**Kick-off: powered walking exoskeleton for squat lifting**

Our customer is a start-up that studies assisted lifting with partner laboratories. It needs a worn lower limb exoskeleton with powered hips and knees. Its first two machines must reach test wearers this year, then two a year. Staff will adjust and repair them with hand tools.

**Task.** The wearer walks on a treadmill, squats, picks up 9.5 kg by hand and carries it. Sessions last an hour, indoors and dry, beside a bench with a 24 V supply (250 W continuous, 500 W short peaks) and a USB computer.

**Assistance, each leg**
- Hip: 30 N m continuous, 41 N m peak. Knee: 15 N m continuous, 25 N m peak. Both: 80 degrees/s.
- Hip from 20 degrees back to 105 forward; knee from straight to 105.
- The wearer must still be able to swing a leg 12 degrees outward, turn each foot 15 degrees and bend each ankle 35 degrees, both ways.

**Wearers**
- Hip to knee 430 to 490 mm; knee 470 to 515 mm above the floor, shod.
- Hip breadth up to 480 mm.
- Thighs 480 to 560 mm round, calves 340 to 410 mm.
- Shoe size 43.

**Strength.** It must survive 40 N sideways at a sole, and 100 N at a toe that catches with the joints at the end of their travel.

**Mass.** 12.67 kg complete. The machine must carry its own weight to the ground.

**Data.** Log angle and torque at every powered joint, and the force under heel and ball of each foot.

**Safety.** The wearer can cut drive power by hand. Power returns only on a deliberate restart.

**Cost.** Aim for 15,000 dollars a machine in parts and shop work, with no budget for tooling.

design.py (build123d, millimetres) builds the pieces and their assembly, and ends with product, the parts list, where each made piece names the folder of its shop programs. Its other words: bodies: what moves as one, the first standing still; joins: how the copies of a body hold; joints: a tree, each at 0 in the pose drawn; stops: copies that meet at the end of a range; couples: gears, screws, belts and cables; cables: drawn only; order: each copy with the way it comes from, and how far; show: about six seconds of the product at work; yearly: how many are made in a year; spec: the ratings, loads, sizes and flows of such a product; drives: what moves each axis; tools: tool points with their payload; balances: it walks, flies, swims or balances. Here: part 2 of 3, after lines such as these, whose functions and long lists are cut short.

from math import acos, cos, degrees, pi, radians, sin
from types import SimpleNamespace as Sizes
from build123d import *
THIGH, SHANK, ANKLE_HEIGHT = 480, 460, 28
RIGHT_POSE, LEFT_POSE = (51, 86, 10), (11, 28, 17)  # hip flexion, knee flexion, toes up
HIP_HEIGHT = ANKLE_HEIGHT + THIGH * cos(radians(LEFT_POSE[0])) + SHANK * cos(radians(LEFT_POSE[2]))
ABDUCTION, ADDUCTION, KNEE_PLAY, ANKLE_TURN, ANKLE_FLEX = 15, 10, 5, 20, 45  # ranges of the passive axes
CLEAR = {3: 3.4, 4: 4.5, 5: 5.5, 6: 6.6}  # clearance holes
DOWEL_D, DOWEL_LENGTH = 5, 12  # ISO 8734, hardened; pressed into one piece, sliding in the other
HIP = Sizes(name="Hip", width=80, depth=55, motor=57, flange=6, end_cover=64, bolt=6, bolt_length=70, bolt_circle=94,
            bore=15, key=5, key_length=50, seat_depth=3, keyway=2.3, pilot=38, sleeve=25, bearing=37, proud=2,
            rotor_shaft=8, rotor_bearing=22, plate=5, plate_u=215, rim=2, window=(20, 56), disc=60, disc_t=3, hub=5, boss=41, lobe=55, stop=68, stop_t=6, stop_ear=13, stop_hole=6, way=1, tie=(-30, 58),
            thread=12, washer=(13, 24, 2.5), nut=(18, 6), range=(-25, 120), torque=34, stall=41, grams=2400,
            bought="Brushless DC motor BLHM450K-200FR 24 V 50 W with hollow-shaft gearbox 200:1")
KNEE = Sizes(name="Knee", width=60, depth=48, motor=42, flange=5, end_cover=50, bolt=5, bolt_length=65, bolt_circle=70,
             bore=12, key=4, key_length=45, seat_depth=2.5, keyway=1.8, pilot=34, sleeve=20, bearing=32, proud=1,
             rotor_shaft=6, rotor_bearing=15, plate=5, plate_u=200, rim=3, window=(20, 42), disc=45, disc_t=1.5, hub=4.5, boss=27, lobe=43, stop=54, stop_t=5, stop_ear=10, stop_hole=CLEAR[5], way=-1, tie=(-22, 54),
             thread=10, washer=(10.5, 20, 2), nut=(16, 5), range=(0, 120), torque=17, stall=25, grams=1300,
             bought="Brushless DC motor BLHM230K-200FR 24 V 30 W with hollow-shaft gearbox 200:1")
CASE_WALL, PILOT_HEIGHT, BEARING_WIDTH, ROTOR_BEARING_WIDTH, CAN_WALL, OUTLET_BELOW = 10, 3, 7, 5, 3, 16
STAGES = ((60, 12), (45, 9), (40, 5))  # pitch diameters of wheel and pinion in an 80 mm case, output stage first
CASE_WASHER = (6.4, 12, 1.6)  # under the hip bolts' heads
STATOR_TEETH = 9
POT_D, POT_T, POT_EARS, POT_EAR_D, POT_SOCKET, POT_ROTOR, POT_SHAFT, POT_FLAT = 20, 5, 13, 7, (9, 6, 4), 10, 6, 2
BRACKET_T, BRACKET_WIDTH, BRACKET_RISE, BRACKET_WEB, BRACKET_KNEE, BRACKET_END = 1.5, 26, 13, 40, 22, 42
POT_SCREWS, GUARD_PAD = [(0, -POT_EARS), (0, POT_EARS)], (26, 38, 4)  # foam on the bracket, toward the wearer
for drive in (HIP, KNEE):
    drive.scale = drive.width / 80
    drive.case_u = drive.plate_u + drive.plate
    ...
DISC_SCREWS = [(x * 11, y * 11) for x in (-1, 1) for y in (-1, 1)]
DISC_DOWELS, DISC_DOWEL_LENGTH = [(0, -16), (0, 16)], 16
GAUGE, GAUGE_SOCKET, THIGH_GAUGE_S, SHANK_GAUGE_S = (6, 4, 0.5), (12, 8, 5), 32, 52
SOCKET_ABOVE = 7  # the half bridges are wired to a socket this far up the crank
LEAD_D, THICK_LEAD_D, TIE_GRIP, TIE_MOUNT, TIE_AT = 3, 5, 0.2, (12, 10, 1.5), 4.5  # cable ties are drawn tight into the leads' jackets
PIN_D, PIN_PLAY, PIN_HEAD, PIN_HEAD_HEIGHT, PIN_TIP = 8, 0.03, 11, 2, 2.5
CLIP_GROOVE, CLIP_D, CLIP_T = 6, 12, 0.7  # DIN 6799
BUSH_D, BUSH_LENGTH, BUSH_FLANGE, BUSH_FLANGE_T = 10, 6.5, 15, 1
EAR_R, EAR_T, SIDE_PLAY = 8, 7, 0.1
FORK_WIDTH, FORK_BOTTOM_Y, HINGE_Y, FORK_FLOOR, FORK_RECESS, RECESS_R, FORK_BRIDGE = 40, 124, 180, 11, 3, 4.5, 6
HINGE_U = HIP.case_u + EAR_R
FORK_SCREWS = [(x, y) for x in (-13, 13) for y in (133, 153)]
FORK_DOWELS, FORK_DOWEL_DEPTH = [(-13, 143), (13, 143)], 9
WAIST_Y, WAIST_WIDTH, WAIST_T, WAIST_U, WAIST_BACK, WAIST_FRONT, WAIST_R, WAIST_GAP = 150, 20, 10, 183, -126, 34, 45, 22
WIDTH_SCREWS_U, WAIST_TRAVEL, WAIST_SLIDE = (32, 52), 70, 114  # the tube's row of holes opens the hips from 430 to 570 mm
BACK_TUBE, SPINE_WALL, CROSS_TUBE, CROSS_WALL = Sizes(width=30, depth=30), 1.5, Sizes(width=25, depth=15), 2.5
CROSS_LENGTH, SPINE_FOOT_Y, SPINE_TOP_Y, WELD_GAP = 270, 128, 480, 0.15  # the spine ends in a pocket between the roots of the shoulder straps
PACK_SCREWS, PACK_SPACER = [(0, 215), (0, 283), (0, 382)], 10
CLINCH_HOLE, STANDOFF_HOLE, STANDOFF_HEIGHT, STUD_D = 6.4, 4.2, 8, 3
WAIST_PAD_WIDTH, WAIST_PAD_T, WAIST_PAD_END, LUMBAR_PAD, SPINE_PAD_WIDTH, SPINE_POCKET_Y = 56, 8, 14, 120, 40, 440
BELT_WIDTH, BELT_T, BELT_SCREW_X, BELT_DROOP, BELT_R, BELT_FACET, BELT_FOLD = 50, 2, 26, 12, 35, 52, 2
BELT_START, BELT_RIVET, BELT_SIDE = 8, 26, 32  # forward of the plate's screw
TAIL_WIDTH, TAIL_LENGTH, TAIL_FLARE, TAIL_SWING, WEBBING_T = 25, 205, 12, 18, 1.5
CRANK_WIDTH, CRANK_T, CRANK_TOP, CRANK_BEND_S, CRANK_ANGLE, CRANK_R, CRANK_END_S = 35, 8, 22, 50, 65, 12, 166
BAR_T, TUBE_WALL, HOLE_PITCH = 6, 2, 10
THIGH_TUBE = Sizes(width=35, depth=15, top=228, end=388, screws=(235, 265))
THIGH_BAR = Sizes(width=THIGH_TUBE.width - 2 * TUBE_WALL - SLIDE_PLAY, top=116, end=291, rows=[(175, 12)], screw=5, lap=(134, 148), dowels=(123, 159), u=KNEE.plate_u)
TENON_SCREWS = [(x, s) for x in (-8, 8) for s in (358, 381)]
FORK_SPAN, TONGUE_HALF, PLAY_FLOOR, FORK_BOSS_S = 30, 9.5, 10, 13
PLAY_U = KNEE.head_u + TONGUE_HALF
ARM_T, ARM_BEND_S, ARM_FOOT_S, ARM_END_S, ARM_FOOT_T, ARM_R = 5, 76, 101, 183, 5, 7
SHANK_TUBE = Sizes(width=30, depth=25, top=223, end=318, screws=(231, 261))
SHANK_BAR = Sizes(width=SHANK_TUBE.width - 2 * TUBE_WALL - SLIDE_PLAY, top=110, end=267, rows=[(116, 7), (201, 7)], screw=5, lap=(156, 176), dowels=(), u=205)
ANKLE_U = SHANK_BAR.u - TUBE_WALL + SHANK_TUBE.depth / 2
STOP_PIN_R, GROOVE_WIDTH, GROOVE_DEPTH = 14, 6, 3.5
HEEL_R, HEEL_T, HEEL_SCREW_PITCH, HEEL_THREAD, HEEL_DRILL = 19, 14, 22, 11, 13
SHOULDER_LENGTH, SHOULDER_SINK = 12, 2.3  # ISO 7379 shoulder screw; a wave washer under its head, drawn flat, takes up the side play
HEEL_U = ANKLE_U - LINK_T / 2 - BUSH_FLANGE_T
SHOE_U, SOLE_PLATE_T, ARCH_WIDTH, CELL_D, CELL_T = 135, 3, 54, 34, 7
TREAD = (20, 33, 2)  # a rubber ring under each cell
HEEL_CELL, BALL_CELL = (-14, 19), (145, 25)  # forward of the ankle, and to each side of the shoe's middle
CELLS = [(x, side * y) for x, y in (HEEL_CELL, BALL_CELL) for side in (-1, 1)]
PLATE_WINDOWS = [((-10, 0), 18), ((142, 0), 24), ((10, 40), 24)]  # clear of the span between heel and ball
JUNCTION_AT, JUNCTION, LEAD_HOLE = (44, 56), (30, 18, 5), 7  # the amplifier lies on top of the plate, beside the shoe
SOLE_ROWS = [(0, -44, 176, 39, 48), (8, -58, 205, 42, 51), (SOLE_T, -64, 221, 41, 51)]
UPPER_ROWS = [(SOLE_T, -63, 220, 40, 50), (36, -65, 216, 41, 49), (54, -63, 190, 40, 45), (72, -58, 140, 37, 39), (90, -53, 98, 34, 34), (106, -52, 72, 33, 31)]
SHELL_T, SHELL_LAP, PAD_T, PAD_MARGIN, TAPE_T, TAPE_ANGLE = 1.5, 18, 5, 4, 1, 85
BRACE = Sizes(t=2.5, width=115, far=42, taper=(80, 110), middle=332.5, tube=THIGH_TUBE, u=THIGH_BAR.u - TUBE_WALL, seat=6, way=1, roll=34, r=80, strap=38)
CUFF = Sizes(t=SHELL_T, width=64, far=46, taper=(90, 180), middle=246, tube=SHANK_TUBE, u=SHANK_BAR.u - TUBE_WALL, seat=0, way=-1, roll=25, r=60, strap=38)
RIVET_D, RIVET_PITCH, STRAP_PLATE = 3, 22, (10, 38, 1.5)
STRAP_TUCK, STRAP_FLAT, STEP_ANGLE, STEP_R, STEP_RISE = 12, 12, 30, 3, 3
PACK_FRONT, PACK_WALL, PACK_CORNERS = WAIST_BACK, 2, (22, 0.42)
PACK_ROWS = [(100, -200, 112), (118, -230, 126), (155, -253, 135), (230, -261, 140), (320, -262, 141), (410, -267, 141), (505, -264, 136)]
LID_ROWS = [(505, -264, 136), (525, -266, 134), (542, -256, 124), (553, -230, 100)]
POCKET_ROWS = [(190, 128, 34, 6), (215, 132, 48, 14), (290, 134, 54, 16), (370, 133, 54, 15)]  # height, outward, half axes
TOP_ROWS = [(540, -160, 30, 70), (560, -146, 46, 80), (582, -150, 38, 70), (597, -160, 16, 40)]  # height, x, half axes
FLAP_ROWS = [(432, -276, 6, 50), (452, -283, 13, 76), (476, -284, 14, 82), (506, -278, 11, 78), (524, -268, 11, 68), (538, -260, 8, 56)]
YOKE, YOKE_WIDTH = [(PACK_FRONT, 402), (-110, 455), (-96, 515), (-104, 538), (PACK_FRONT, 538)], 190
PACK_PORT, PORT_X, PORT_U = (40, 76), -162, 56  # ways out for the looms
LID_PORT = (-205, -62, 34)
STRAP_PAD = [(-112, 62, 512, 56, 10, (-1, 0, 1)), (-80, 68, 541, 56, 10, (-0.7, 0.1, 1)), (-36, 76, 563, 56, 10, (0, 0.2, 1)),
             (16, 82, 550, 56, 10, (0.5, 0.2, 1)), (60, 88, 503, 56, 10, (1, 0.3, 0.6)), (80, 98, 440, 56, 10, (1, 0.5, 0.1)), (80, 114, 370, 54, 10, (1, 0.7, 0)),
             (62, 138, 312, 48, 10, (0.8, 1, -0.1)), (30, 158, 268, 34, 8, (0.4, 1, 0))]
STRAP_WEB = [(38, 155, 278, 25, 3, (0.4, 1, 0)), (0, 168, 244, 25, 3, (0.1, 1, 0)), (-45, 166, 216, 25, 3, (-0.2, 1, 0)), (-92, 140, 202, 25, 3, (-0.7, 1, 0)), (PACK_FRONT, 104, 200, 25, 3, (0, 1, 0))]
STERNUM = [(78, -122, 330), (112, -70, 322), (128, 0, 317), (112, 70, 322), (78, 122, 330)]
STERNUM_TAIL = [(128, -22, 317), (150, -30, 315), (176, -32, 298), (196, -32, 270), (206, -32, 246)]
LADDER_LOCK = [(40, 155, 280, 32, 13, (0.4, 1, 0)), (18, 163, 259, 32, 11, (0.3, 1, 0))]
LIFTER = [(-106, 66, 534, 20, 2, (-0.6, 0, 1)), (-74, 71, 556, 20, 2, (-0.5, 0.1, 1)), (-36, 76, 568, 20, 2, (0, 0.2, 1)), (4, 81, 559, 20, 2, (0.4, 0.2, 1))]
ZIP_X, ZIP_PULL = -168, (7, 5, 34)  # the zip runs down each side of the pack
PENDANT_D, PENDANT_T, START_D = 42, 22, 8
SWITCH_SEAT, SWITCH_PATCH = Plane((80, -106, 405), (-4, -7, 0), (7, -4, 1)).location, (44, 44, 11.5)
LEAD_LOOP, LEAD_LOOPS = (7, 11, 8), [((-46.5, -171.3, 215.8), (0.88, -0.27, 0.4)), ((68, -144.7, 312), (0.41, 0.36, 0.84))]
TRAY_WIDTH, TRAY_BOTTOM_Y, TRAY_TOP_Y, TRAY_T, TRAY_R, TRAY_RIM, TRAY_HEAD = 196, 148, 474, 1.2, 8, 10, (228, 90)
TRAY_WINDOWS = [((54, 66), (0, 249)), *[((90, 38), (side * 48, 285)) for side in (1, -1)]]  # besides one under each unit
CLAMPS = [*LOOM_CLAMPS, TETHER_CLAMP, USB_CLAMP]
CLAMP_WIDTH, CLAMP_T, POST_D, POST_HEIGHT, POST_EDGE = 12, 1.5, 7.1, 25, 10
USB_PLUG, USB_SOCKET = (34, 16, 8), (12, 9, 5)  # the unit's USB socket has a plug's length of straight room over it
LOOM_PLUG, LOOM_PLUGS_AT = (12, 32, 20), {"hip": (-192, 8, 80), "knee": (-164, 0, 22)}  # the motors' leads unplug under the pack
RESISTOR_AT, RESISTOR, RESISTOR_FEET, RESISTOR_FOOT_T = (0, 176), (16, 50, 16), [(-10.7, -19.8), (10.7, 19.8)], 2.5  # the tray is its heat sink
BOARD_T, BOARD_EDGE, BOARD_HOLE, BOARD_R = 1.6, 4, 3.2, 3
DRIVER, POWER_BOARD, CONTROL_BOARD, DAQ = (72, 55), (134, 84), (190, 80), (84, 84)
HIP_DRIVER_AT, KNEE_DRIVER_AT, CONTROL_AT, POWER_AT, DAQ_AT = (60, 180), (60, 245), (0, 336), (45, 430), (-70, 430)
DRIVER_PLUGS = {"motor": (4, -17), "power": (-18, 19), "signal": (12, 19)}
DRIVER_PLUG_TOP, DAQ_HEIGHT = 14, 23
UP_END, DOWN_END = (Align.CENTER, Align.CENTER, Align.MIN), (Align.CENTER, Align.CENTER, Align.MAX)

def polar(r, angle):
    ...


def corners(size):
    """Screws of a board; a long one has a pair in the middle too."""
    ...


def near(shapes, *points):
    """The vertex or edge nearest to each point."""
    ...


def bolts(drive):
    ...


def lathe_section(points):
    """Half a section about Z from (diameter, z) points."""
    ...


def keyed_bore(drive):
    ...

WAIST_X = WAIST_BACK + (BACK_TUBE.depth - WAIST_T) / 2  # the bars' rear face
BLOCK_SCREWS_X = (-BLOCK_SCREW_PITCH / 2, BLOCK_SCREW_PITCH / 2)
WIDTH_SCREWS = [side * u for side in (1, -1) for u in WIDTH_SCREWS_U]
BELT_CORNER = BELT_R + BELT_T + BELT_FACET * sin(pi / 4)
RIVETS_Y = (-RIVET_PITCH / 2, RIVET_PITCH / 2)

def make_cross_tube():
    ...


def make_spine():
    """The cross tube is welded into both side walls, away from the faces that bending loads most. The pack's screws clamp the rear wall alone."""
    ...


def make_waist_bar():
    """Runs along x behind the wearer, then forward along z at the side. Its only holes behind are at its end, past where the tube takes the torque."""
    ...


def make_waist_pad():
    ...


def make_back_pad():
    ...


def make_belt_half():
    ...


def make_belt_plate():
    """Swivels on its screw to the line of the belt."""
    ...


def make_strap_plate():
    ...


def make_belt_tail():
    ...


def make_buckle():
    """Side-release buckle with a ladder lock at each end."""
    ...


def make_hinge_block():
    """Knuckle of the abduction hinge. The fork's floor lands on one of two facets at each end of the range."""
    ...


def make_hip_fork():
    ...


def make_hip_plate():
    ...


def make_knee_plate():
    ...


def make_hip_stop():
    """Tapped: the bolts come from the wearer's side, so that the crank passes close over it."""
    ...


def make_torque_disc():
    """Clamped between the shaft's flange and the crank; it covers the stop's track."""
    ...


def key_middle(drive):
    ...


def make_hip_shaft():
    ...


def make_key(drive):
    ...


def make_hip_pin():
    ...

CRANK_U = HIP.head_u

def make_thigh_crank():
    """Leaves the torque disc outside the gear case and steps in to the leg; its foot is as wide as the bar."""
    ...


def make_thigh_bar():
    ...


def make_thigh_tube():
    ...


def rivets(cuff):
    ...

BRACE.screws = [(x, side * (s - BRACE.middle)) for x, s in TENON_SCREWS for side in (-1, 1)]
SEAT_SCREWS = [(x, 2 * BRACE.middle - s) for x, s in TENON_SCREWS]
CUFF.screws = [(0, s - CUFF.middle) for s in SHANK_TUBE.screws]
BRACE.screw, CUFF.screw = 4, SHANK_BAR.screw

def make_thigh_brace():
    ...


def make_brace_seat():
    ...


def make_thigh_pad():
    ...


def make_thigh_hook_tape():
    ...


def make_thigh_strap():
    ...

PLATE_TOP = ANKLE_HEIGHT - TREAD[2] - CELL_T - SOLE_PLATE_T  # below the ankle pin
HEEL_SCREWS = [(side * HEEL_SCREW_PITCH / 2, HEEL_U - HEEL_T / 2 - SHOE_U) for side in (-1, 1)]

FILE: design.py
def make_heel_bracket():
    """Carries the ankle's shoulder screw; the link's stop pin runs in its arc groove."""
    half = ANKLE_FLEX - degrees((GROOVE_WIDTH - DOWEL_D) / 2 / STOP_PIN_R)
    with BuildPart() as bracket:
        with BuildSketch():
            Circle(HEEL_R)
            with Locations((0, -HEEL_R)):
                Rectangle(2 * HEEL_R, 2 * HEEL_R, mode=Mode.SUBTRACT)
            Rectangle(2 * HEEL_R, PLATE_TOP, align=(Align.CENTER, Align.MAX))
        extrude(amount=-HEEL_T)
        CounterBoreHole(3, PIN_D / 2, SHOULDER_SINK)
        with BuildSketch():
            SlotArc(Edge.make_circle(STOP_PIN_R, start_angle=90 - half, end_angle=90 + half), GROOVE_WIDTH)
        extrude(amount=-GROOVE_DEPTH, mode=Mode.SUBTRACT)
        with Locations(*[Pos(x, -PLATE_TOP, -HEEL_T / 2) * Rot(-90, 0, 0) for x, y in HEEL_SCREWS]):
            Cylinder(2.5, HEEL_THREAD, align=UP_END, mode=Mode.SUBTRACT)
            Cylinder(2.1, HEEL_DRILL, align=UP_END, mode=Mode.SUBTRACT)
    return bracket.part


def make_foot_plate():
    """Lies between the shoe and its four load cells, which are screwed into it; y points out to the heel bracket and the amplifier's shelf."""
    rim, tab, (heel, narrow), (ball, wide) = CELL_D / 2 - 4, HEEL_U - SHOE_U, HEEL_CELL, BALL_CELL
    shelf = (JUNCTION_AT[0] + JUNCTION[0] / 2 + 2, JUNCTION_AT[1] + JUNCTION[1] / 2 + 1)
    with BuildPart() as plate:
        with BuildSketch() as outline:
            Polygon((heel - rim, -narrow - rim), (ball - 4 * rim, -ARCH_WIDTH / 2), (ball - rim, -wide - rim), (ball + rim, -wide - rim), (ball + rim, wide + rim), (ball - rim, wide + rim),
                    (ball - 4 * rim, ARCH_WIDTH / 2), (shelf[0] + 4, ARCH_WIDTH / 2), shelf, (HEEL_R + 2, tab), (-HEEL_R - 2, tab), (heel - rim, narrow + rim), align=None)
            fillet(outline.vertices().filter_by_position(Axis.Y, shelf[1] - 1, tab + 1), 3)
            fillet(outline.vertices().filter_by_position(Axis.Y, -tab, shelf[1] - 10), 10)
            for at, size in PLATE_WINDOWS:
                with Locations(at):
                    Circle(size / 2, mode=Mode.SUBTRACT)
        extrude(amount=SOLE_PLATE_T)
        with Locations(*CELLS):
            Hole(2)
        with Locations(*HEEL_SCREWS):
            Hole(CLEAR[5] / 2)
        with Locations(JUNCTION_AT):
            Hole(LEAD_HOLE / 2)
    return plate.part


def make_cell_tread():
    return make_ring(*TREAD)


def last(row, inset=0):
    """One outline of the right shoe."""
    z, heel, toe, narrow, wide = row
    heel, toe, narrow, wide = heel + inset, toe - inset, narrow - inset, wide - inset
    side = [(0.04, 0.62 * narrow), (0.17, narrow), (0.42, (narrow + wide) / 2 - 2), (0.70, wide), (0.87, 0.80 * wide), (0.97, 0.42 * wide)]
    points = [(0, 0), *[(k, -y) for k, y in side], (1, 0.08 * wide), *[(k, y * (1.12 if k > 0.8 else 1)) for k, y in reversed(side)]]
    return Wire([Edge.make_spline([Vector(heel + k * (toe - heel), y, z) for k, y in points], periodic=True, parameters=list(range(len(points) + 1)))])


def make_right_sole():
    with BuildPart() as sole:
        add(Solid.make_loft([last(row) for row in SOLE_ROWS]))
    return sole.part


def make_right_shoe():
    ends = [(UPPER_ROWS[0][0] - 1, *UPPER_ROWS[0][1:]), *[(z - 2, *rest) for z, *rest in UPPER_ROWS[1:-1]], (UPPER_ROWS[-1][0] + 1, *UPPER_ROWS[-1][1:])]
    with BuildPart() as upper:
        add(Solid.make_loft([last(row) for row in UPPER_ROWS]))
        add(Solid.make_loft([last(row, 4) for row in ends]), mode=Mode.SUBTRACT)
        with Locations(Pos(0, 0, UPPER_ROWS[-1][0] + 46) * Rot(90, 0, 0)):
            Hole(64, 80)
    return upper.part


def make_left_sole():
    with BuildPart() as sole:
        add(mirror(make_right_sole(), Plane.XZ, mode=Mode.PRIVATE))
    return sole.part


def make_left_shoe():
    with BuildPart() as upper:
        add(mirror(make_right_shoe(), Plane.XZ, mode=Mode.PRIVATE))
    return upper.part


def make_load_cell():
    """Pancake cell: its hub is screwed up to the foot plate and its rim stands on the tread."""
    with BuildPart() as cell:
        revolve(lathe_section([(CLEAR[4], 4), (CLEAR[4], CELL_T), (14, CELL_T), (14, CELL_T - 1), (CELL_D, CELL_T - 1), (CELL_D, 0.6), (CELL_D - 1.2, 0), (22, 0), (22, 1), (9, 1), (9, 4)]), Axis.Z)
    return cell.part


# ---- Inside the bought gearmotors
# z = 0 is the face that lies on the drive plate. Wheels and pinions are drawn as their pitch cylinders

def gear_axes(drive):
    """Output, second shaft, first shaft, motor."""
    a, b, c = [sum(stage) / 2 * drive.scale for stage in STAGES]
    rest = drive.width - a
    x, y = polar(b, 90 - degrees(acos((b * b + rest * rest - c * c) / (2 * b * rest))))
    return [(0, 0), (0, a), (x, a + y), (0, drive.width)]


def gear_band(drive, stage):
    face = (drive.depth - 2 * CASE_WALL - 4) / 3
    return CASE_WALL + 1 + stage * (face + 1), CASE_WALL + 1 + stage * (face + 1) + face


def gear_size(drive, stage, which):
    return STAGES[stage][which] * drive.scale - 0.3


def gearbox_half(drive, low, high):
    axes = gear_axes(drive)
    with BuildPart() as case:
        with BuildSketch():
            with Locations((0, drive.width / 2)):
                RectangleRounded(drive.width, 2 * drive.width, 8 * drive.scale)
        extrude(amount=drive.depth)
        Cylinder(drive.pilot / 2, PILOT_HEIGHT, align=DOWN_END)
        with Locations((0, 0, low)):
            Box(3 * drive.width, 4 * drive.width, high - low, align=UP_END, mode=Mode.INTERSECT)
        chamfer([e for e in case.edges().filter_by(Plane.XY) if abs(e.center().Z - drive.depth / 2) < 0.01], 0.5)
        with BuildSketch(Plane.XY.offset(CASE_WALL)):
            for at, (wheel, pinion) in zip(axes, STAGES):
                with Locations(at):
                    Circle(wheel * drive.scale / 2 + 1.5)
            with Locations(axes[3]):
                Circle(12 * drive.scale)
        extrude(amount=drive.depth - 2 * CASE_WALL, mode=Mode.SUBTRACT)
        with Locations((0, 0, drive.depth / 2)):
            Cylinder(drive.sleeve / 2 + 0.5, 2 * drive.depth, mode=Mode.SUBTRACT)
            Cylinder(drive.bearing / 2, drive.depth - 2 * (CASE_WALL - BEARING_WIDTH), mode=Mode.SUBTRACT)
            with Locations(*axes[1:3]):
                Cylinder(3 * drive.scale, drive.depth - CASE_WALL + 2, mode=Mode.SUBTRACT)
            with Locations(*bolts(drive)):
                Cylinder(CLEAR[drive.bolt] / 2, drive.depth, mode=Mode.SUBTRACT)
            with Locations(axes[3]):
                Cylinder(drive.rotor_shaft / 2 + 1, drive.depth, align=UP_END, mode=Mode.SUBTRACT)
    return case.part


def make_gear_case(drive):
    return gearbox_half(drive, -PILOT_HEIGHT, drive.depth / 2)


def make_gear_cover(drive):
    return gearbox_half(drive, drive.depth / 2, drive.depth)


def make_output_gear(drive):
    (low, high), d, wheel = gear_band(drive, 0), drive.sleeve - 0.04, gear_size(drive, 0, 0)
    start, end, top = drive.washer[2] - drive.plate, drive.depth + drive.proud, drive.depth - CASE_WALL
    with BuildPart() as gear:
        revolve(lathe_section([(0, start), (d, start), (d, CASE_WALL + 0.05), (d + 3, CASE_WALL + 0.05), (d + 3, low), (wheel, low), (wheel, high), (d, high),
                               (d, top - 3), (d + 3, top - 3), (d + 3, top - 0.05), (d, top - 0.05), (d, end), (0, end)]), Axis.Z)
        extrude(keyed_bore(drive), 2 * drive.depth, both=True, mode=Mode.SUBTRACT)
    return gear.part


def make_gear_shaft(drive, stage):
    """Carries the wheel of one stage and the pinion of the next slower one."""
    journal, pinion, wheel = 6 * drive.scale - 0.06, gear_size(drive, stage - 1, 1), gear_size(drive, stage, 0)
    (low, high), first, top = gear_band(drive, stage), CASE_WALL + 0.05, drive.depth - CASE_WALL - 0.05
    with BuildPart() as shaft:
        revolve(lathe_section([(0, first - 5), (journal, first - 5), (journal, first), (pinion, first), (pinion, low), (wheel, low), (wheel, high), (pinion, high),
                               (pinion, top), (journal, top), (journal, top + 5), (0, top + 5)]), Axis.Z)
    return shaft.part


def make_bearing(bore, outside, width):
    """Shielded ball bearing in one piece"""
    inner, outer = bore + (outside - bore) * 0.3, outside - (outside - bore) * 0.3
    with BuildPart() as bearing:
        revolve(lathe_section([(bore, 0), (inner, 0), (inner, 0.6), (outer, 0.6), (outer, 0), (outside, 0), (outside, width), (outer, width),
                               (outer, width - 0.6), (inner, width - 0.6), (inner, width), (bore, width)]), Axis.Z)
    return bearing.part


def motor_sizes(drive):
    """z = 0 is the motor's flange face."""
    can = drive.width - 2
    return Sizes(can=can, room=can - 2 * CAN_WALL, rotor=0.42 * drive.width, low=0.3 * drive.motor, high=0.62 * drive.motor, coil=0.08 * drive.motor,
                 front=2, rear=drive.motor - 2 - ROTOR_BEARING_WIDTH, outlet=can / 2 + 6)


def make_motor_housing(drive):
    m = motor_sizes(drive)
    with BuildPart() as housing:
        with BuildSketch():
            RectangleRounded(drive.width, drive.width, 8 * drive.scale)
        extrude(amount=drive.flange)
        Cylinder(m.can / 2, drive.motor - 1, align=UP_END)
        fillet(housing.edges().group_by(Axis.Z)[-1], 2.5)
        with Locations(Rot(0, 0, 135) * Pos(0, 0, drive.motor - OUTLET_BELOW) * Rot(0, 90, 0)):
            Cylinder(7, m.outlet, align=UP_END)
        revolve(lathe_section([(0, 0), (drive.rotor_shaft + 2, 0), (drive.rotor_shaft + 2, m.front), (drive.rotor_bearing, m.front), (drive.rotor_bearing, m.front + ROTOR_BEARING_WIDTH),
                               (m.room, m.front + ROTOR_BEARING_WIDTH), (m.room, drive.motor - 4), (drive.end_cover, drive.motor - 4), (drive.end_cover, drive.motor), (0, drive.motor)]), Axis.Z, mode=Mode.SUBTRACT)
        with BuildSketch(Plane.XY.offset(drive.flange)):  # sunk heads of the motor's own screws
            with Locations(*bolts(drive)):
                Circle(drive.bolt * 0.8)
                Circle(drive.bolt * 0.7, mode=Mode.SUBTRACT)
                RegularPolygon(drive.bolt * 0.35, 6, major_radius=False)
        extrude(amount=-2.5, mode=Mode.SUBTRACT)
    return housing.part


def make_motor_end_cover(drive):
    m, d, top = motor_sizes(drive), drive.end_cover, drive.motor
    with BuildPart() as cover:
        revolve(lathe_section([(0, top - 2), (drive.rotor_bearing, top - 2), (drive.rotor_bearing, m.rear), (drive.rotor_bearing + 6, m.rear), (drive.rotor_bearing + 6, top - 4),
                               (d, top - 4), (d, top - 0.8), (d - 1.6, top), (8, top), (8, top - 1), (0, top - 1)]), Axis.Z)
    return cover.part


def make_stator(drive):
    m = motor_sizes(drive)
    with BuildPart() as stator:
        with BuildSketch(Plane.XY.offset(m.low)):
            Circle(m.room / 2)
            Circle(m.room * 0.43, mode=Mode.SUBTRACT)
            with PolarLocations(m.room * 0.33, STATOR_TEETH):
                Rectangle(m.room * 0.26, m.room * 0.08)
            Circle(m.rotor / 2 + 0.5, mode=Mode.SUBTRACT)
        extrude(amount=m.high - m.low)
    return stator.part


def make_winding(drive):
    """Nine coils, joined by their end ring."""
    m = motor_sizes(drive)
    with BuildPart() as winding:
        with Locations((0, 0, (m.low + m.high) / 2)):
            with PolarLocations(m.room * 0.34, STATOR_TEETH):
                Box(m.room * 0.14, m.room * 0.17, m.high - m.low + 2 * m.coil)
                Box(m.room * 0.14, m.room * 0.08, m.high - m.low, mode=Mode.SUBTRACT)
        with BuildSketch(Plane.XY.offset(m.high + m.coil / 2)):
            Circle(m.room * 0.38)
            Circle(m.room * 0.32, mode=Mode.SUBTRACT)
        extrude(amount=m.coil / 4)
    return winding.part


def make_hall_board(drive):
    m = motor_sizes(drive)
    with BuildPart() as board:
        with BuildSketch(Plane.XY.offset(m.high + m.coil)):
            Circle(m.room / 2)
            Circle(drive.rotor_shaft / 2 + 4, mode=Mode.SUBTRACT)
        extrude(amount=BOARD_T)
        with Locations((0, 0, m.high + m.coil)):
            with PolarLocations(m.rotor / 2 - 2, 3, angular_range=120):
                Box(3, 4, 1.5, align=DOWN_END)
    return board.part


def make_rotor(drive):
    """Magnet rotor; the shaft's end is the first pinion."""
    m, d, pinion = motor_sizes(drive), drive.rotor_shaft - 0.04, gear_size(drive, 2, 1)
    tip, first, top = gear_band(drive, 2)[0] - drive.depth, m.front + ROTOR_BEARING_WIDTH + 0.05, m.rear - 0.05
    with BuildPart() as rotor:
        revolve(lathe_section([(0, tip), (pinion, tip), (pinion, -CASE_WALL + 1), (d, -CASE_WALL + 1), (d, first), (d + 2.5, first), (d + 2.5, m.low), (m.rotor, m.low), (m.rotor, m.high),
                               (d + 2.5, m.high), (d + 2.5, top), (d, top), (d, top + ROTOR_BEARING_WIDTH - 0.5), (0, top + ROTOR_BEARING_WIDTH - 0.5)]), Axis.Z)
    return rotor.part


# ---- Backpack and electronics

def pack_outline(row, inset=0):
    z, rear, half = row
    front, rear, half = PACK_FRONT - inset, rear + inset, half - inset
    with BuildSketch(Plane.XY.offset(z)) as outline:
        with Locations(((front + rear) / 2, 0)):
            Rectangle(front - rear, 2 * half)
        fillet(outline.vertices().group_by(Axis.X)[-1], PACK_CORNERS[0] - inset)
        fillet(outline.vertices().group_by(Axis.X)[0], PACK_CORNERS[1] * (front - rear))
    return outline.sketch.face()


def webbing(rows, side=1):
    """A band through rows of (x, outward, height, width, thickness, facing). Ends on the pack lie flat on its back panel."""
    points, sections = [Vector(x, side * u, z) for x, u, z, *rest in rows], []
    for k, (x, u, z, width, t, facing) in enumerate(rows):
        way = (points[min(k + 1, len(rows) - 1)] - points[max(k - 1, 0)]).normalized()
        if x == PACK_FRONT:
            way = Vector(-1 if k else 1, 0, 0)
        across = Vector(facing[0], side * facing[1], facing[2]).cross(way)
        with BuildSketch(Plane(points[k], across, way)) as cut:
            RectangleRounded(width, t, 0.4 * t)
        sections.append(cut.sketch.face().outer_wire())
    return Solid.make_loft(sections)


def make_backpack():
    room = [(PACK_ROWS[0][0] + PACK_WALL, *PACK_ROWS[0][1:]), *PACK_ROWS[1:-1], (PACK_ROWS[-1][0] + 1, *PACK_ROWS[-1][1:])]
    with BuildPart() as pack:
        loft([pack_outline(row) for row in PACK_ROWS])
        with Locations((-266, 0, 330)):  # ladder of loops and its buckle
            Box(14, 30, 190)
            with Locations((-8, 0, -10)):
                Box(10, 36, 26)
        for side in (-1, 1):  # side pockets
            loft([Face(Wire([Edge.make_ellipse(a, b, Plane((-186, side * u, z)))])) for z, u, a, b in POCKET_ROWS])
        with Locations((-182, 0, 440)):  # compression straps and their buckles
            Box(84, 2 * PACK_ROWS[5][2] + 6, 20)
            Box(30, 2 * PACK_ROWS[5][2] + 14, 26)
        for side in (-1, 1):  # zips and their pulls
            add(Solid.make_loft([Wire.make_circle(3, Plane((ZIP_X, side * half, z))) for z, rear, half in PACK_ROWS[4:]]))
            with Locations((ZIP_X + 2, side * (PACK_ROWS[-1][2] + 5), PACK_ROWS[-1][0] - 28)):
                Box(*ZIP_PULL)
        loft([pack_outline(row, PACK_WALL) for row in room], mode=Mode.SUBTRACT)
        with Locations(*[(PORT_X, side * PORT_U, PACK_ROWS[0][0]) for side in (-1, 1)]):
            Box(*PACK_PORT, 4 * PACK_WALL, mode=Mode.SUBTRACT)
        with Locations(*[Pos(PACK_FRONT, x, y) * Rot(0, 90, 0) for x, y in PACK_SCREWS]):
            Hole(PACK_SPACER / 2 + 0.1, 2 * PACK_WALL)
    return pack.part


def make_pack_lid():
    room = [(LID_ROWS[0][0] - 1, *LID_ROWS[0][1:]), *[(z - PACK_WALL, *rest) for z, *rest in LID_ROWS[1:]]]
    with BuildPart() as lid:
        loft([pack_outline(row) for row in LID_ROWS])
        for rows in (TOP_ROWS, FLAP_ROWS):  # the gathered top and the flap's pocket
            loft([Face(Wire([Edge.make_ellipse(a, b, Plane((x, 0, z)))])) for z, x, a, b in rows])
        loft([pack_outline(row, PACK_WALL) for row in room], mode=Mode.SUBTRACT)
        with Locations((*LID_PORT[:2], LID_ROWS[-1][0])):
            Hole(LID_PORT[2] / 2, 20)
    return lid.part


def make_base_strap():
    """The strap that gathers the foot of the pack."""
    with BuildPart() as strap:
        loft([pack_outline((z, rear - 5, half + 5)) for z, rear, half in PACK_ROWS[:4]])
        loft([pack_outline(row) for row in PACK_ROWS], mode=Mode.SUBTRACT)
        with BuildSketch(Plane.XZ):
            Polygon((-270, 162), (-188, 106), (-160, 106), (-160, 138), (-270, 200), align=None)
        extrude(amount=200, both=True, mode=Mode.INTERSECT)
    return strap.part


def make_harness():
    """The padded yoke, both shoulder straps with their lifters and ladder locks, and the sternum strap with its loose end."""
    with BuildPart() as harness:
        with BuildSketch(Plane.XZ) as yoke:
            Polygon(*YOKE, align=None)
            fillet(near(yoke.vertices(), *YOKE[1:4]), 14)
        extrude(amount=YOKE_WIDTH / 2, both=True)
        with Locations((PACK_FRONT, 0, SPINE_POCKET_Y)):  # pocket for the spine
            Box(BACK_TUBE.depth + 3, BACK_TUBE.width + 6, SPINE_TOP_Y - SPINE_POCKET_Y + 4, align=(Align.MIN, Align.CENTER, Align.MIN))
        with Locations((PACK_FRONT, 0, SPINE_TOP_Y + 1)):
            Box(BACK_TUBE.depth + 0.5, BACK_TUBE.width + 1, SPINE_TOP_Y, align=(Align.MIN, Align.CENTER, Align.MAX), mode=Mode.SUBTRACT)
        for side in (-1, 1):
            add(webbing(STRAP_PAD, side))
            add(webbing(STRAP_WEB, side))
            add(webbing(LIFTER, side))
            add(webbing(LADDER_LOCK, side))
        add(webbing([(*p, 20, 3, (1, p[1] / 120, 0)) for p in STERNUM]))
        add(webbing([(*p, 16, 2, (0.3, -1, 0.3)) for p in STERNUM_TAIL]))
        with Locations(STERNUM[2]):
            Box(10, 50, 26)
        with Locations(SWITCH_SEAT):
            Box(*SWITCH_PATCH, align=UP_END)
        for at, heading in LEAD_LOOPS:
            add(Plane(origin=at, z_dir=heading).location * Pos(0, 0, -LEAD_LOOP[2] / 2) * make_ring(*LEAD_LOOP))
    return harness.part


UNITS = [*[(DRIVER, (side * x, y)) for x, y in (HIP_DRIVER_AT, KNEE_DRIVER_AT) for side in (1, -1)], (CONTROL_BOARD, CONTROL_AT), (POWER_BOARD, POWER_AT), (DAQ, DAQ_AT)]
STANDOFFS = [(at[0] + x, at[1] + y) for size, at in UNITS for x, y in corners(size)]


def clamp_ring(bore):
    """The ring's middle, from the clip's screw."""
    return bore / 2 + CLAMP_T + CLAMP_WIDTH / 2, bore / 2 + CLAMP_T


POSTS = [tuple(a - b for a, b in zip(ring, polar(clamp_ring(bore)[0], turn))) for bore, *ring, turn in CLAMPS]
RESISTOR_STUDS = [(RESISTOR_AT[0] + x, RESISTOR_AT[1] + y) for x, y in RESISTOR_FEET]


def make_p_clip(bore):
    with BuildPart() as clip:
        with BuildSketch(Plane.XZ):
            with Locations((-CLAMP_WIDTH / 2, 0)):
                Rectangle(clamp_ring(bore)[0] + CLAMP_WIDTH / 2, CLAMP_T, align=(Align.MIN, Align.MIN))
            with Locations(clamp_ring(bore)):
                Circle(bore / 2 + CLAMP_T)
                Circle(bore / 2, mode=Mode.SUBTRACT)
        extrude(amount=CLAMP_WIDTH / 2, both=True)
        Hole(CLEAR[4] / 2)
    return clip.part


def make_tray():
    middle = (TRAY_BOTTOM_Y + TRAY_TOP_Y) / 2
    with BuildPart() as tray:
        with BuildSketch():
            with Locations((0, middle)):
                RectangleRounded(TRAY_WIDTH, TRAY_TOP_Y - TRAY_BOTTOM_Y, TRAY_R)
            with Locations((0, TRAY_TOP_Y)):
                RectangleRounded(*TRAY_HEAD, TRAY_R, align=(Align.CENTER, Align.MAX))
            for x, y in POSTS:
                with Locations((x, (y + middle) / 2)):
                    SlotCenterToCenter(abs(y - middle), 2 * POST_EDGE, rotation=90)
            for size, at in UNITS + TRAY_WINDOWS:
                with Locations(at):
                    RectangleRounded(size[0] - 2 * TRAY_RIM, size[1] - 2 * TRAY_RIM, TRAY_R, mode=Mode.SUBTRACT)
        extrude(amount=TRAY_T)
        with Locations(*STANDOFFS):
            Hole(STANDOFF_HOLE / 2)
        with Locations(*RESISTOR_STUDS):
            Hole(STUD_D / 2)
        with Locations(*PACK_SCREWS):
            Hole(CLINCH_HOLE / 2)
        with Locations(*POSTS):
            Hole(POST_D / 2)
    return tray.part

def make_brake_resistor():
    with BuildPart() as resistor:
        Box(*RESISTOR, align=UP_END)
        chamfer(resistor.edges().filter_by(Axis.Y).group_by(Axis.Z)[-1], 3)
        with Locations(*RESISTOR_FEET):
            Box(8, 10, RESISTOR_FOOT_T, align=UP_END)
            Hole(CLEAR[3] / 2)
        with Locations(*[(x, y, RESISTOR_FOOT_T) for x, y in RESISTOR_FEET]):
            Cylinder(3.2, RESISTOR[2], align=UP_END, mode=Mode.SUBTRACT)
    return resistor.part


def bare_board(size):
    with BuildPart() as board:
        with BuildSketch():
            RectangleRounded(*size, BOARD_R)
        extrude(amount=BOARD_T)
        with Locations(*corners(size)):
            Hole(BOARD_HOLE / 2)
    return board.part


def make_power_board():
    return bare_board(POWER_BOARD)


def make_control_board():
    return bare_board(CONTROL_BOARD)


def make_driver():
    """Open driver board with its heat sink, capacitor and three keyed sockets."""
    with BuildPart() as driver:
        add(bare_board(DRIVER))
        with Locations((0, 0, BOARD_T)):
            for at, length in zip(DRIVER_PLUGS.values(), (24, 10, 18)):
                with Locations(at):
                    Box(length, 9, DRIVER_PLUG_TOP - BOARD_T, align=UP_END)
            with Locations((-25, 0)):
                Cylinder(6, 18, align=UP_END)
            with Locations((10, 1)):
                Box(44, 18, 3, align=UP_END)
                with GridLocations(7, 0, 7, 1):
                    Box(2, 18, 14, align=UP_END)
    return driver.part


def make_acquisition_unit():
    with BuildPart() as unit:
        add(bare_board(DAQ))
        with BuildSketch():
            RectangleRounded(DAQ[0] - 20, DAQ[1], 4)
        extrude(amount=DAQ_HEIGHT)
        with GridLocations(DAQ[0] - 14, 0, 2, 1):  # terminal strips
            Box(8, DAQ[1] - 24, 12, align=UP_END)
        with Locations((0, DAQ[1] / 2, DAQ_HEIGHT - 6)):
            Box(*USB_SOCKET, align=(Align.CENTER, Align.MAX, Align.CENTER), mode=Mode.SUBTRACT)
    return unit.part


START_AT = Pos(5 - PENDANT_D / 2, 0, PENDANT_T / 2) * Rot(0, -90, 0)


def make_pendant():
    with BuildPart() as pendant:
        Cylinder(PENDANT_D / 2, PENDANT_T, align=UP_END)
        fillet(pendant.edges().filter_by(GeomType.CIRCLE), 4)
        with Locations((0, PENDANT_D / 2, PENDANT_T / 2)):
            Cylinder(5, 10, rotation=(90, 0, 0))
        with Locations((0, 0, PENDANT_T)):
            Hole(6, 5)
        with Locations(START_AT):  # the start button lies sunk in the rim
            Cylinder(START_D / 2 + 0.2, 6, align=UP_END, mode=Mode.SUBTRACT)
    return pendant.part


# ---- Standard parts

BUTTON_HEAD = {3: (5.7, 1.65, 2), 4: (7.6, 2.2, 2.5), 5: (9.5, 2.75, 3), 6: (10.5, 3.3, 4)}  # ISO 7380: head, height, key


def make_screw(d, length):
    head, height, key = BUTTON_HEAD[d]
    with BuildPart() as screw:
        with BuildSketch(Plane.XZ):
            with BuildLine():
                Polyline((0.22 * head, height), (0, height), (0, -length), (0.4 * d, -length), (d / 2, 0.1 * d - length), (d / 2, 0), (head / 2, 0), (head / 2, 0.15 * height))
                RadiusArc((head / 2, 0.15 * height), (0.22 * head, height), -0.62 * head)
            make_face()
        revolve(axis=Axis.Z)
        with BuildSketch(Plane.XY.offset(height)):
            RegularPolygon(key / 2, 6, major_radius=False)
        extrude(amount=-0.6 * height, mode=Mode.SUBTRACT)
    return screw.part


def make_cap_screw(d, length):
    head = 1.7 * d
    with BuildPart() as screw:
        revolve(lathe_section([(0, -length), (0.8 * d, -length), (d, 0.1 * d - length), (d, 0), (head, 0), (head, 0.9 * d), (0.9 * head, d), (0, d)]), Axis.Z)
        with BuildSketch(Plane.XY.offset(d)):
            RegularPolygon(0.4 * d, 6, major_radius=False)
        extrude(amount=-0.55 * d, mode=Mode.SUBTRACT)
    return screw.part


def make_shoulder_screw():
    d = PIN_D - PIN_PLAY
    with BuildPart() as screw:
        revolve(lathe_section([(0, -SHOULDER_LENGTH - 11), (6, -SHOULDER_LENGTH - 11), (6, -SHOULDER_LENGTH), (d, -SHOULDER_LENGTH), (d, 0), (13, 0), (13, 5), (12, 5.5), (0, 5.5)]), Axis.Z)
        with BuildSketch(Plane.XY.offset(5.5)):
            RegularPolygon(2, 6, major_radius=False)
        extrude(amount=-3.3, mode=Mode.SUBTRACT)
    return screw.part


def make_nut(d, flats, height):
    with BuildPart() as nut:
        with BuildSketch():
            RegularPolygon(flats / 2, 6, major_radius=False)
            Circle(d / 2, mode=Mode.SUBTRACT)
        extrude(amount=height)
    return nut.part


def make_lock_nut(d, flats, height, ring):
    with BuildPart() as nut:
        add(make_nut(d, flats, height))
        with Locations((0, 0, height)):
            add(make_ring(d, 0.9 * flats, ring))
    return nut.part


def make_rivet(grip):
    return make_round([(0, 1.8), (3, 1.5), (5.2, 0), (RIVET_D, 0), (RIVET_D, -grip), (5.2, -grip), (3, -grip - 1.5), (0, -grip - 1.8)])


def make_dowel(length):
    return make_round([(0, 0), (DOWEL_D - 1, 0), (DOWEL_D, 0.5), (DOWEL_D, length - 0.5), (DOWEL_D - 1, length), (0, length)])


def make_ring(bore, outside, height):
    with BuildPart() as ring:
        Cylinder(outside / 2, height, align=UP_END)
        if bore:
            Hole(bore / 2)
    return ring.part


def make_round(points):
    with BuildPart() as piece:
        revolve(lathe_section(points), Axis.Z)
    return piece.part


def make_block(size):
    with BuildPart() as block:
        Box(*size, align=UP_END)
    return block.part


def make_e_clip():
    with BuildPart() as clip:
        add(make_ring(CLIP_GROOVE, CLIP_D, CLIP_T))
        Box(CLIP_D, CLIP_GROOVE - 0.8, 2 * CLIP_T, align=(Align.MIN, Align.CENTER, Align.CENTER), mode=Mode.SUBTRACT)
    return clip.part


def make_potentiometer():
    """The mounting face is z = 0; the rotor runs in a groove, and the keyed socket looks along -x."""
    with BuildPart() as pot:
        with BuildSketch():
            Circle(POT_D / 2)
            SlotCenterToCenter(2 * POT_EARS, POT_EAR_D, rotation=90)
        extrude(amount=POT_T)
        with Locations(Pos(-POT_D / 2, 0, POT_T / 2) * Rot(0, 0, 90)):
            Box(*POT_SOCKET)
        revolve(lathe_section(pot_rotor(0.04)), Axis.Z, mode=Mode.SUBTRACT)
        with Locations(*POT_SCREWS):
            Hole(1.5)
    return pot.part


def pot_rotor(play):
    d, low, high = POT_ROTOR + 2 * play, 1.5 - play, POT_T - 1.5 + play
    start = 0 if play else 0.5
    return [(0, start), (d, start), (d, low), (d + 6, low), (d + 6, high), (d, high), (d, POT_T), (0, POT_T)]


def make_pot_rotor():
    with BuildPart() as rotor:
        revolve(lathe_section(pot_rotor(0)), Axis.Z)
        with BuildSketch():
            Circle(POT_SHAFT / 2)
            with Locations((0, POT_FLAT + 0.02)):
                Rectangle(POT_SHAFT, POT_SHAFT, align=(Align.CENTER, Align.MIN), mode=Mode.SUBTRACT)
        extrude(amount=POT_T, mode=Mode.SUBTRACT)
    return rotor.part


def make_gauge_socket():
    """The plug goes in along y."""
    with BuildPart() as socket:
        Box(*GAUGE_SOCKET, align=UP_END)
        with Locations((0, -GAUGE_SOCKET[1] / 2, GAUGE_SOCKET[2] / 2)):
            Box(GAUGE_SOCKET[0] - 3, 6, GAUGE_SOCKET[2] - 1.6, mode=Mode.SUBTRACT)
    return socket.part


def make_loom_plug():
    """Plug and socket, latched."""
    with BuildPart() as plug:
        Box(*LOOM_PLUG)
        fillet(plug.edges().filter_by(Axis.Y), 2)
        with Locations((-LOOM_PLUG[0] / 2, 0)):
            Box(5, 14, 5)
    return plug.part


def make_cable_clip(lead):
    with BuildPart() as clip:
        Box(*TIE_MOUNT, align=UP_END)
        Box(4, 4, TIE_AT, align=UP_END)
        with Locations(Pos(0, 0, TIE_AT) * Rot(90, 0, 0)):
            Cylinder(lead / 2 + 1, 4)
            Hole((lead - TIE_GRIP) / 2, 4)
    return clip.part


# ---- Where things stand

TORSO = Pos(0, 0, HIP_HEIGHT)
BACK = TORSO * Plane((WAIST_BACK, 0, 0), (0, -1, 0), (-1, 0, 0)).location  # seen from behind
TRAY = BACK * Pos(0, 0, PACK_WALL)
BOARDS = TRAY * Pos(0, 0, STANDOFF_HEIGHT)
OVER = Rot(180, 0, 0)


class Leg:
    """The frames of one leg. f is 1 on the right, where their X points forward, and -1 on the left."""

    def __init__(self, name, number, f, pose):
        self.name, self.number, self.f, self.pose = name, number, f, pose
        self.hip = TORSO * Plane((0, 0, 0), (f, 0, 0), (0, -f, 0)).location
        self.thigh = self.hip * Rot(0, 0, f * pose[0])
        self.knee = self.thigh * Pos(0, -THIGH)
        self.shank = self.knee * Rot(0, 0, -f * pose[1])
        self.play = self.shank * Pos(0, 0, PLAY_U)
        self.ankle = self.shank * Pos(0, -SHANK)
        self.foot = self.ankle * Rot(0, 0, f * pose[2])
        self.sole = self.foot * Pos(0, -PLATE_TOP, SHOE_U) * Plane((0, 0, 0), (f, 0, 0), (0, 1, 0)).location
        self.waist = TORSO * Plane((WAIST_X, -f * WAIST_GAP, WAIST_Y), (0, -f, 0), (1, 0, 0)).location
        self.hinge = self.hip * Pos(0, HINGE_Y, HINGE_U)
        self.forward = Rot(0, 90 * f, 0)
        self.belt = self.hip * Pos(f * BELT_SCREW_X, WAIST_Y, WAIST_U) * Rot(0, 0, -f * BELT_DROOP) * self.inward(1)

    def flat(self, u, t):
        """A plate with X forward; the left one is the right one turned over."""
        return Pos(0, 0, u) if self.f > 0 else Pos(0, 0, u + t) * Rot(0, 180, 0)

    def inward(self, way):
        """Z inward, and X forward (1) or back (-1)."""
        return OVER if self.f * way > 0 else Rot(0, 180, 0)

    def fixed(self, drive):
        return self.hip if drive is HIP else self.knee

    def moving(self, drive):
        return self.thigh if drive is HIP else self.shank

    def case(self, drive):
        return self.fixed(drive) * Pos(0, 0, drive.case_u)

    def motor(self, drive):
        """The lead leaves the hip motor down and back, the knee motor up and back."""
        turn = (135 - 45 * self.f) if drive is HIP else (45 * self.f - 45)
        return self.case(drive) * Pos(0, drive.width, drive.depth) * Rot(0, 0, turn)

    def sensor(self, drive):
        return self.fixed(drive) * Pos(0, 0, drive.plate_u - BRACKET_RISE)

    def cuff(self, cuff):
        return (self.thigh if cuff is BRACE else self.shank) * Pos(0, -cuff.middle, cuff.u - cuff.seat) * self.inward(cuff.way)

    def strap(self, cuff):
        return self.cuff(cuff) * Pos(cuff.roll, 0, cuff.t + cuff.r) * Rot(0, 0, 180) * Rot(0, STRAP_TUCK, 0) * Pos(0, 0, -cuff.r)

    def strap_plates(self):
        """On the belt, the thigh strap and the shank strap."""
        return [self.belt * Pos(BELT_RIVET, 0, SHELL_T + BELT_T), *[self.cuff(cuff) * Pos(rivets(cuff)[0][0], 0, cuff.t + WEBBING_T) for cuff in (BRACE, CUFF)]]

    def gauged(self, drive):
        """The face of a crank that carries the gauges' socket, and the crank's width and thickness there."""
        if drive is HIP:
            return self.thigh * Pos(0, -THIGH_GAUGE_S, CRANK_U + CRANK_T), CRANK_WIDTH, CRANK_T
        return self.play * Pos(0, -SHANK_GAUGE_S, EAR_R - ARM_T) * Rot(0, 180, 0), FORK_SPAN, ARM_T

    def gauges(self, drive):
        face, width, t = self.gauged(drive)
        return [face * Pos(side * width / 2, 0, -t / 2) * Rot(0, 90 * side, 0) * Rot(0, 0, 90) for side in (-1, 1)]

    def gauge_socket(self, drive):
        return self.gauged(drive)[0] * Pos(0, SOCKET_ABOVE)

    def lead_clips(self):
        """On the thigh crank, behind the thigh tube, inside the knee plate, on the shank bar and inside the hip plate."""
        plate = lambda drive: self.fixed(drive) * Pos(self.f * drive.tie[0], drive.tie[1], drive.plate_u) * Rot(0, 180, 0)
        return [self.thigh * Pos(0, -LEAD_CLIPS_S[0], CRANK_U + CRANK_T),
                self.thigh * Pos(-self.f * THIGH_TUBE.width / 2, -LEAD_CLIPS_S[1], BRACE.u + THIGH_TUBE.depth / 2) * Rot(0, -90 * self.f, 0),
                plate(KNEE), self.shank * Pos(0, -LEAD_CLIPS_S[2], SHANK_BAR.u + BAR_T), plate(HIP)]

    def cable_clip(self):
        return self.shank * Pos(self.f * SHANK_TUBE.width / 2, -SHANK_CLIP_S, ANKLE_U + 4) * self.forward

    def loom_plug(self, drive):
        x, y, u = LOOM_PLUGS_AT[drive.name.lower()]
        return self.hip * Pos(self.f * x, y, u)

    def ear_bushes(self, frame, span):
        return [frame * Rot(0, 90 * side, 0) * Pos(0, 0, span / 2 - EAR_T) for side in (-1, 1)]

    def pin(self, frame, span):
        return frame * self.forward * Pos(0, 0, span / 2)

    def clip(self, frame, span):
        return self.pin(frame, span) * Pos(0, 0, -span - SIDE_PLAY - CLIP_T - 0.05) * Rot(0, 0, -90)


LEGS = RIGHT, LEFT = Leg("right", 1, 1, RIGHT_POSE), Leg("left", 2, -1, LEFT_POSE)
DRIVES = [(leg, drive) for leg in LEGS for drive in (HIP, KNEE)]
BELT_FACE = RIGHT.belt * Pos(BELT_SIDE, 0, SHELL_T + BELT_R + BELT_T) * Rot(0, -45, 0) * Pos(0.6 * BELT_FACET, 0, -BELT_R - 2 * (BELT_T + BELT_FOLD))
BELT_DEPTH = BELT_SIDE + BELT_CORNER + BELT_FOLD
SHANK_CLIP_S, LEAD_CLIPS_S = 249, (45, 250, 141)
PENDANT_AT = TORSO * SWITCH_SEAT * Pos(0, 0, SWITCH_PATCH[2])  # Y down the strap, Z away from the wearer
PLUGS_AT = [(-640, -100, 0), (-700, -40, 0)]  # the tether's plugs lie on the floor

if __name__ == "__main__":
    bush = make_round([(PIN_D + 0.04, -BUSH_FLANGE_T), (BUSH_FLANGE, -BUSH_FLANGE_T), (BUSH_FLANGE, 0), (BUSH_D, 0), (BUSH_D, BUSH_LENGTH), (PIN_D + 0.04, BUSH_LENGTH)])
    clinch_nut = make_round([(5, -0.9), (CLINCH_HOLE, -0.9), (CLINCH_HOLE, 0), (8.7, 0), (8.7, 2), (5, 2)])
    dowel, e_clip, gauge, gauge_socket = make_dowel(DOWEL_LENGTH), make_e_clip(), make_block(GAUGE), make_gauge_socket()
    clamps = [TRAY * Pos(*post, POST_HEIGHT) * Rot(0, 0, turn) * make_p_clip(bore) for post, (bore, x, y, turn) in zip(POSTS, CLAMPS)]

    def riveted(k, sheet, webbing):
        rivet = make_rivet(sheet + webbing + STRAP_PLATE[2])
        return [leg.strap_plates()[k] * Pos(0, y, STRAP_PLATE[2]) * rivet for leg in LEGS for y in RIVETS_Y]

    def copies(piece, places):
        return [place * piece for place in places]

    def both(piece, place):
        return [place(leg) * piece for leg in LEGS]

    assembly = Compound(children=[
        BACK * Pos(0, WAIST_Y, -BACK_TUBE.depth / 2) * make_cross_tube(),  # Cross tube-1
        BACK * Pos(0, SPINE_FOOT_Y, -BACK_TUBE.depth / 2) * make_spine(),  # Spine-1
        *both(make_waist_bar(), lambda leg: leg.waist),  # Waist bar
        *copies(make_screw(5, 20), [BACK * Pos(u, WAIST_Y, -(BACK_TUBE.depth + CROSS_TUBE.depth) / 2) * OVER for u in WIDTH_SCREWS]),  # Width screw
        *copies(make_nut(5, 8, 4.7), [BACK * Pos(u, WAIST_Y, -(BACK_TUBE.depth - CROSS_TUBE.depth) / 2) for u in WIDTH_SCREWS]),  # Width nut
        *both(make_waist_pad(), lambda leg: leg.waist * Pos(WAIST_SLIDE, 0, WAIST_T)),  # Waist pad
        BACK * Pos(0, WAIST_Y, -BACK_TUBE.depth - WAIST_PAD_T) * make_back_pad(),  # Back pad-1
        *both(make_hinge_block(), lambda leg: leg.hinge),  # Hinge block
        *copies(make_screw(5, 18), [leg.hip * Pos(x, WAIST_Y, WAIST_U) * OVER for leg in LEGS for x in BLOCK_SCREWS_X]),  # Block screw
        *both(make_belt_plate(), lambda leg: leg.belt),  # Belt plate
        *both(make_belt_half(), lambda leg: leg.belt * Pos(BELT_START, 0, SHELL_T)),  # Belt half
        *copies(make_strap_plate(), [at for leg in LEGS for at in leg.strap_plates()]),  # Strap plate
        *riveted(0, SHELL_T, BELT_T),  # Belt rivet
        *both(make_ring(5.3, 10, 1), lambda leg: leg.belt * Pos(0, 0, SHELL_T)),  # Belt washer
        *both(make_screw(5, 12), lambda leg: leg.belt * Pos(0, 0, SHELL_T + 1)),  # Belt screw
        RIGHT.belt * Pos(BELT_DEPTH, 0, WAIST_U) * Rot(0, 90, 0) * make_buckle(),  # Buckle-1
        BELT_FACE * Rot(0, 0, 90 - TAIL_SWING) * Pos(-BELT_WIDTH / 2 + 4, 0) * OVER * make_belt_tail(),  # Belt tail-1
        TORSO * make_backpack(),  # Backpack-1
        TORSO * make_pack_lid(),  # Pack lid-1
        TORSO * make_base_strap(),  # Base strap-1
        TORSO * make_harness(),  # Harness-1
        *copies(make_screw(5, 8), [BACK * Pos(x, y, -SPINE_WALL) * OVER for x, y in PACK_SCREWS]),  # Pack screw
        *copies(make_ring(5.3, PACK_SPACER, PACK_WALL), [BACK * Pos(x, y) for x, y in PACK_SCREWS]),  # Pack spacer
        TRAY * make_tray(),  # Tray-1
        *copies(clinch_nut, [TRAY * Pos(x, y, TRAY_T) for x, y in PACK_SCREWS]),  # Tray nut
        *copies(make_ring(3, STANDOFF_HOLE, STANDOFF_HEIGHT), [TRAY * Pos(x, y) for x, y in STANDOFFS]),  # Standoff
        *copies(make_screw(3, 6), [BOARDS * Pos(x, y, BOARD_T) for x, y in STANDOFFS]),  # Board screw
        *copies(make_ring(4, POST_D, POST_HEIGHT), [TRAY * Pos(x, y) for x, y in POSTS]),  # Clamp post
        *copies(make_ring(0, STUD_D, 8), [TRAY * Pos(x, y) for x, y in RESISTOR_STUDS]),  # Resistor stud
        TRAY * Pos(*RESISTOR_AT, TRAY_T) * make_brake_resistor(),  # Brake resistor-1
        *copies(make_nut(3, 5.5, 2.4), [TRAY * Pos(x, y, TRAY_T + RESISTOR_FOOT_T) for x, y in RESISTOR_STUDS]),  # Resistor nut
        *clamps[:2],  # Loom clamp
        clamps[2],  # Tether clamp-1
        clamps[3],  # USB clamp-1
        *copies(make_screw(4, 8), [TRAY * Pos(x, y, POST_HEIGHT + CLAMP_T) for x, y in POSTS]),  # Clamp screw
        *copies(make_driver(), [BOARDS * Pos(*at) for size, at in UNITS[:2]]),  # Hip driver
        *copies(make_driver(), [BOARDS * Pos(*at) for size, at in UNITS[2:4]]),  # Knee driver
        BOARDS * Pos(*CONTROL_AT) * make_control_board(),  # Control board-1
        BOARDS * Pos(*POWER_AT) * make_power_board(),  # Power board-1
        BOARDS * Pos(*DAQ_AT) * make_acquisition_unit(),  # Acquisition unit-1
        PENDANT_AT * make_pendant(),  # Power-down switch-1
        PENDANT_AT * Pos(0, 0, PENDANT_T - 5) * make_ring(0, 11.6, 8),  # Power-down button-1
        PENDANT_AT * START_AT * make_ring(0, START_D, 4),  # Start button-1
        *copies(make_loom_plug(), [leg.loom_plug(d) for leg, d in DRIVES]),  # Loom plug
        Pos(*PLUGS_AT[0]) * make_block((34, 16, 10)),  # Supply plug-1
        Pos(*PLUGS_AT[1]) * make_block(USB_PLUG),  # USB plug-1

        *both(make_hip_fork(), lambda leg: leg.hinge),  # Hip fork
        *copies(bush, [at for leg in LEGS for at in leg.ear_bushes(leg.hinge, FORK_WIDTH)]),  # Hip bush
        *both(make_hip_pin(), lambda leg: leg.pin(leg.hinge, FORK_WIDTH)),  # Hip pin
        *both(e_clip, lambda leg: leg.clip(leg.hinge, FORK_WIDTH)),  # Hip clip
        *both(make_hip_plate(), lambda leg: leg.hip * Pos(0, 0, HIP.plate_u)),  # Hip plate
        *copies(make_screw(5, 12), [leg.hip * Pos(x, y, HIP.plate_u) * OVER for leg in LEGS for x, y in FORK_SCREWS]),  # Fork screw
        *copies(dowel, [leg.hip * Pos(x, y, HIP.plate_u) for leg in LEGS for x, y in FORK_DOWELS]),  # Fork dowel
        *both(make_gear_case(HIP), lambda leg: leg.case(HIP)),  # Hip gear case
        *both(make_gear_cover(HIP), lambda leg: leg.case(HIP)),  # Hip gear cover
        *copies(make_bearing(HIP.sleeve, HIP.bearing, BEARING_WIDTH), [leg.case(HIP) * Pos(0, 0, z) for leg in LEGS for z in (CASE_WALL - BEARING_WIDTH, HIP.depth - CASE_WALL)]),  # Hip output bearing
        *both(make_output_gear(HIP), lambda leg: leg.thigh * Pos(0, 0, HIP.case_u)),  # Hip output gear
        *both(make_gear_shaft(HIP, 1), lambda leg: leg.case(HIP) * Pos(*gear_axes(HIP)[1])),  # Hip second gear
        *both(make_gear_shaft(HIP, 2), lambda leg: leg.case(HIP) * Pos(*gear_axes(HIP)[2])),  # Hip first gear
        *both(make_motor_housing(HIP), lambda leg: leg.motor(HIP)),  # Hip motor housing
        *both(make_motor_end_cover(HIP), lambda leg: leg.motor(HIP)),  # Hip motor end cover
        *both(make_stator(HIP), lambda leg: leg.motor(HIP)),  # Hip stator
        *both(make_winding(HIP), lambda leg: leg.motor(HIP)),  # Hip winding
        *both(make_hall_board(HIP), lambda leg: leg.motor(HIP)),  # Hip Hall board
        *both(make_rotor(HIP), lambda leg: leg.motor(HIP)),  # Hip rotor
        *copies(make_bearing(HIP.rotor_shaft, HIP.rotor_bearing, ROTOR_BEARING_WIDTH), [leg.motor(HIP) * Pos(0, 0, z) for leg in LEGS for z in (motor_sizes(HIP).front, motor_sizes(HIP).rear)]),  # Hip rotor bearing
        *both(make_hip_stop(), lambda leg: leg.hip * leg.flat(HIP.face_u, HIP.stop_t)),  # Hip stop
        *copies(make_screw(HIP.bolt, HIP.bolt_length), [leg.hip * Pos(x, y, HIP.plate_u - CASE_WASHER[2]) * OVER for leg in LEGS for x, y in bolts(HIP)]),  # Hip case bolt
        *copies(make_ring(*CASE_WASHER), [leg.hip * Pos(x, y, HIP.plate_u) * OVER for leg in LEGS for x, y in bolts(HIP)]),  # Hip case washer
        *both(make_hip_shaft(), lambda leg: leg.thigh * Pos(0, 0, HIP.tip_u)),  # Hip shaft
        *both(make_key(HIP), lambda leg: leg.thigh * Pos(0, HIP.bore / 2 - HIP.seat_depth, HIP.tip_u + key_middle(HIP))),  # Hip key
        *both(make_ring(*HIP.washer), lambda leg: leg.thigh * Pos(0, 0, HIP.plate_u)),  # Hip shaft washer
        *both(make_nut(HIP.thread, *HIP.nut), lambda leg: leg.thigh * Pos(0, 0, HIP.plate_u) * OVER),  # Hip shaft nut
        *both(make_torque_disc(), lambda leg: leg.thigh * Pos(0, 0, HIP.flange_u)),  # Torque disc
        *copies(gauge, [at for leg in LEGS for at in leg.gauges(HIP)]),  # Hip gauge bridge
        *both(gauge_socket, lambda leg: leg.gauge_socket(HIP)),  # Hip gauge socket

        *both(make_thigh_crank(), lambda leg: leg.thigh * Pos(0, CRANK_TOP, CRANK_U) * Rot(0, 0, -90)),  # Thigh crank
        *copies(make_screw(5, 16), [leg.thigh * Pos(x, y, CRANK_U + CRANK_T) for leg in LEGS for x, y in DISC_SCREWS]),  # Disc screw
        *copies(make_dowel(DISC_DOWEL_LENGTH), [leg.thigh * Pos(x, y, HIP.hub_u) for leg in LEGS for x, y in DISC_DOWELS]),  # Disc dowel
        *both(make_thigh_bar(), lambda leg: leg.thigh * Pos(0, -THIGH_BAR.top, THIGH_BAR.u)),  # Thigh bar
        *copies(make_screw(5, 14), [leg.thigh * Pos(0, -s, THIGH_BAR.u - CRANK_T) * OVER for leg in LEGS for s in THIGH_BAR.lap]),  # Thigh lap screw
        *copies(dowel, [leg.thigh * Pos(0, -s, THIGH_BAR.u - DOWEL_LENGTH / 2) for leg in LEGS for s in THIGH_BAR.dowels]),  # Lap dowel
        *both(make_thigh_tube(), lambda leg: leg.thigh * Pos(0, -THIGH_TUBE.top, BRACE.u + THIGH_TUBE.depth / 2)),  # Thigh tube
        *copies(make_screw(5, 8), [leg.thigh * Pos(0, -s, BRACE.u) * OVER for leg in LEGS for s in THIGH_TUBE.screws]),  # Thigh length screw
        *both(make_thigh_brace(), lambda leg: leg.cuff(BRACE) * Pos(-THIGH_TUBE.width / 2, 0)),  # Thigh brace
        *both(make_brace_seat(), lambda leg: leg.thigh * Pos(0, -BRACE.middle, BRACE.u)),  # Brace seat
        *copies(make_screw(4, 16), [leg.thigh * Pos(x, -s, BRACE.u - BRACE.seat - BRACE.t) * OVER for leg in LEGS for x, s in TENON_SCREWS]),  # Brace screw
        *copies(make_screw(4, 8), [leg.thigh * Pos(x, -s, BRACE.u - BRACE.seat - BRACE.t) * OVER for leg in LEGS for x, s in SEAT_SCREWS]),  # Seat screw
        *both(make_thigh_pad(), lambda leg: leg.cuff(BRACE) * Pos(-THIGH_TUBE.width / 2, 0, BRACE.t)),  # Thigh pad
        *both(make_thigh_hook_tape(), lambda leg: leg.cuff(BRACE) * Pos(BRACE.roll - SHELL_LAP, 0, 2 * (BRACE.r + BRACE.t))),  # Thigh hook tape
        *both(make_thigh_strap(), lambda leg: leg.strap(BRACE)),  # Thigh strap
        *riveted(1, BRACE.t, WEBBING_T),  # Thigh strap rivet
        *both(make_knee_plate(), lambda leg: leg.knee * leg.flat(KNEE.plate_u, KNEE.plate)),  # Knee plate
        *both(make_gear_case(KNEE), lambda leg: leg.case(KNEE)),  # Knee gear case
        *both(make_gear_cover(KNEE), lambda leg: leg.case(KNEE)),  # Knee gear cover
        *copies(make_bearing(KNEE.sleeve, KNEE.bearing, BEARING_WIDTH), [leg.case(KNEE) * Pos(0, 0, z) for leg in LEGS for z in (CASE_WALL - BEARING_WIDTH, KNEE.depth - CASE_WALL)]),  # Knee output bearing
        *both(make_output_gear(KNEE), lambda leg: leg.shank * Pos(0, 0, KNEE.case_u)),  # Knee output gear
        *both(make_gear_shaft(KNEE, 1), lambda leg: leg.case(KNEE) * Pos(*gear_axes(KNEE)[1])),  # Knee second gear
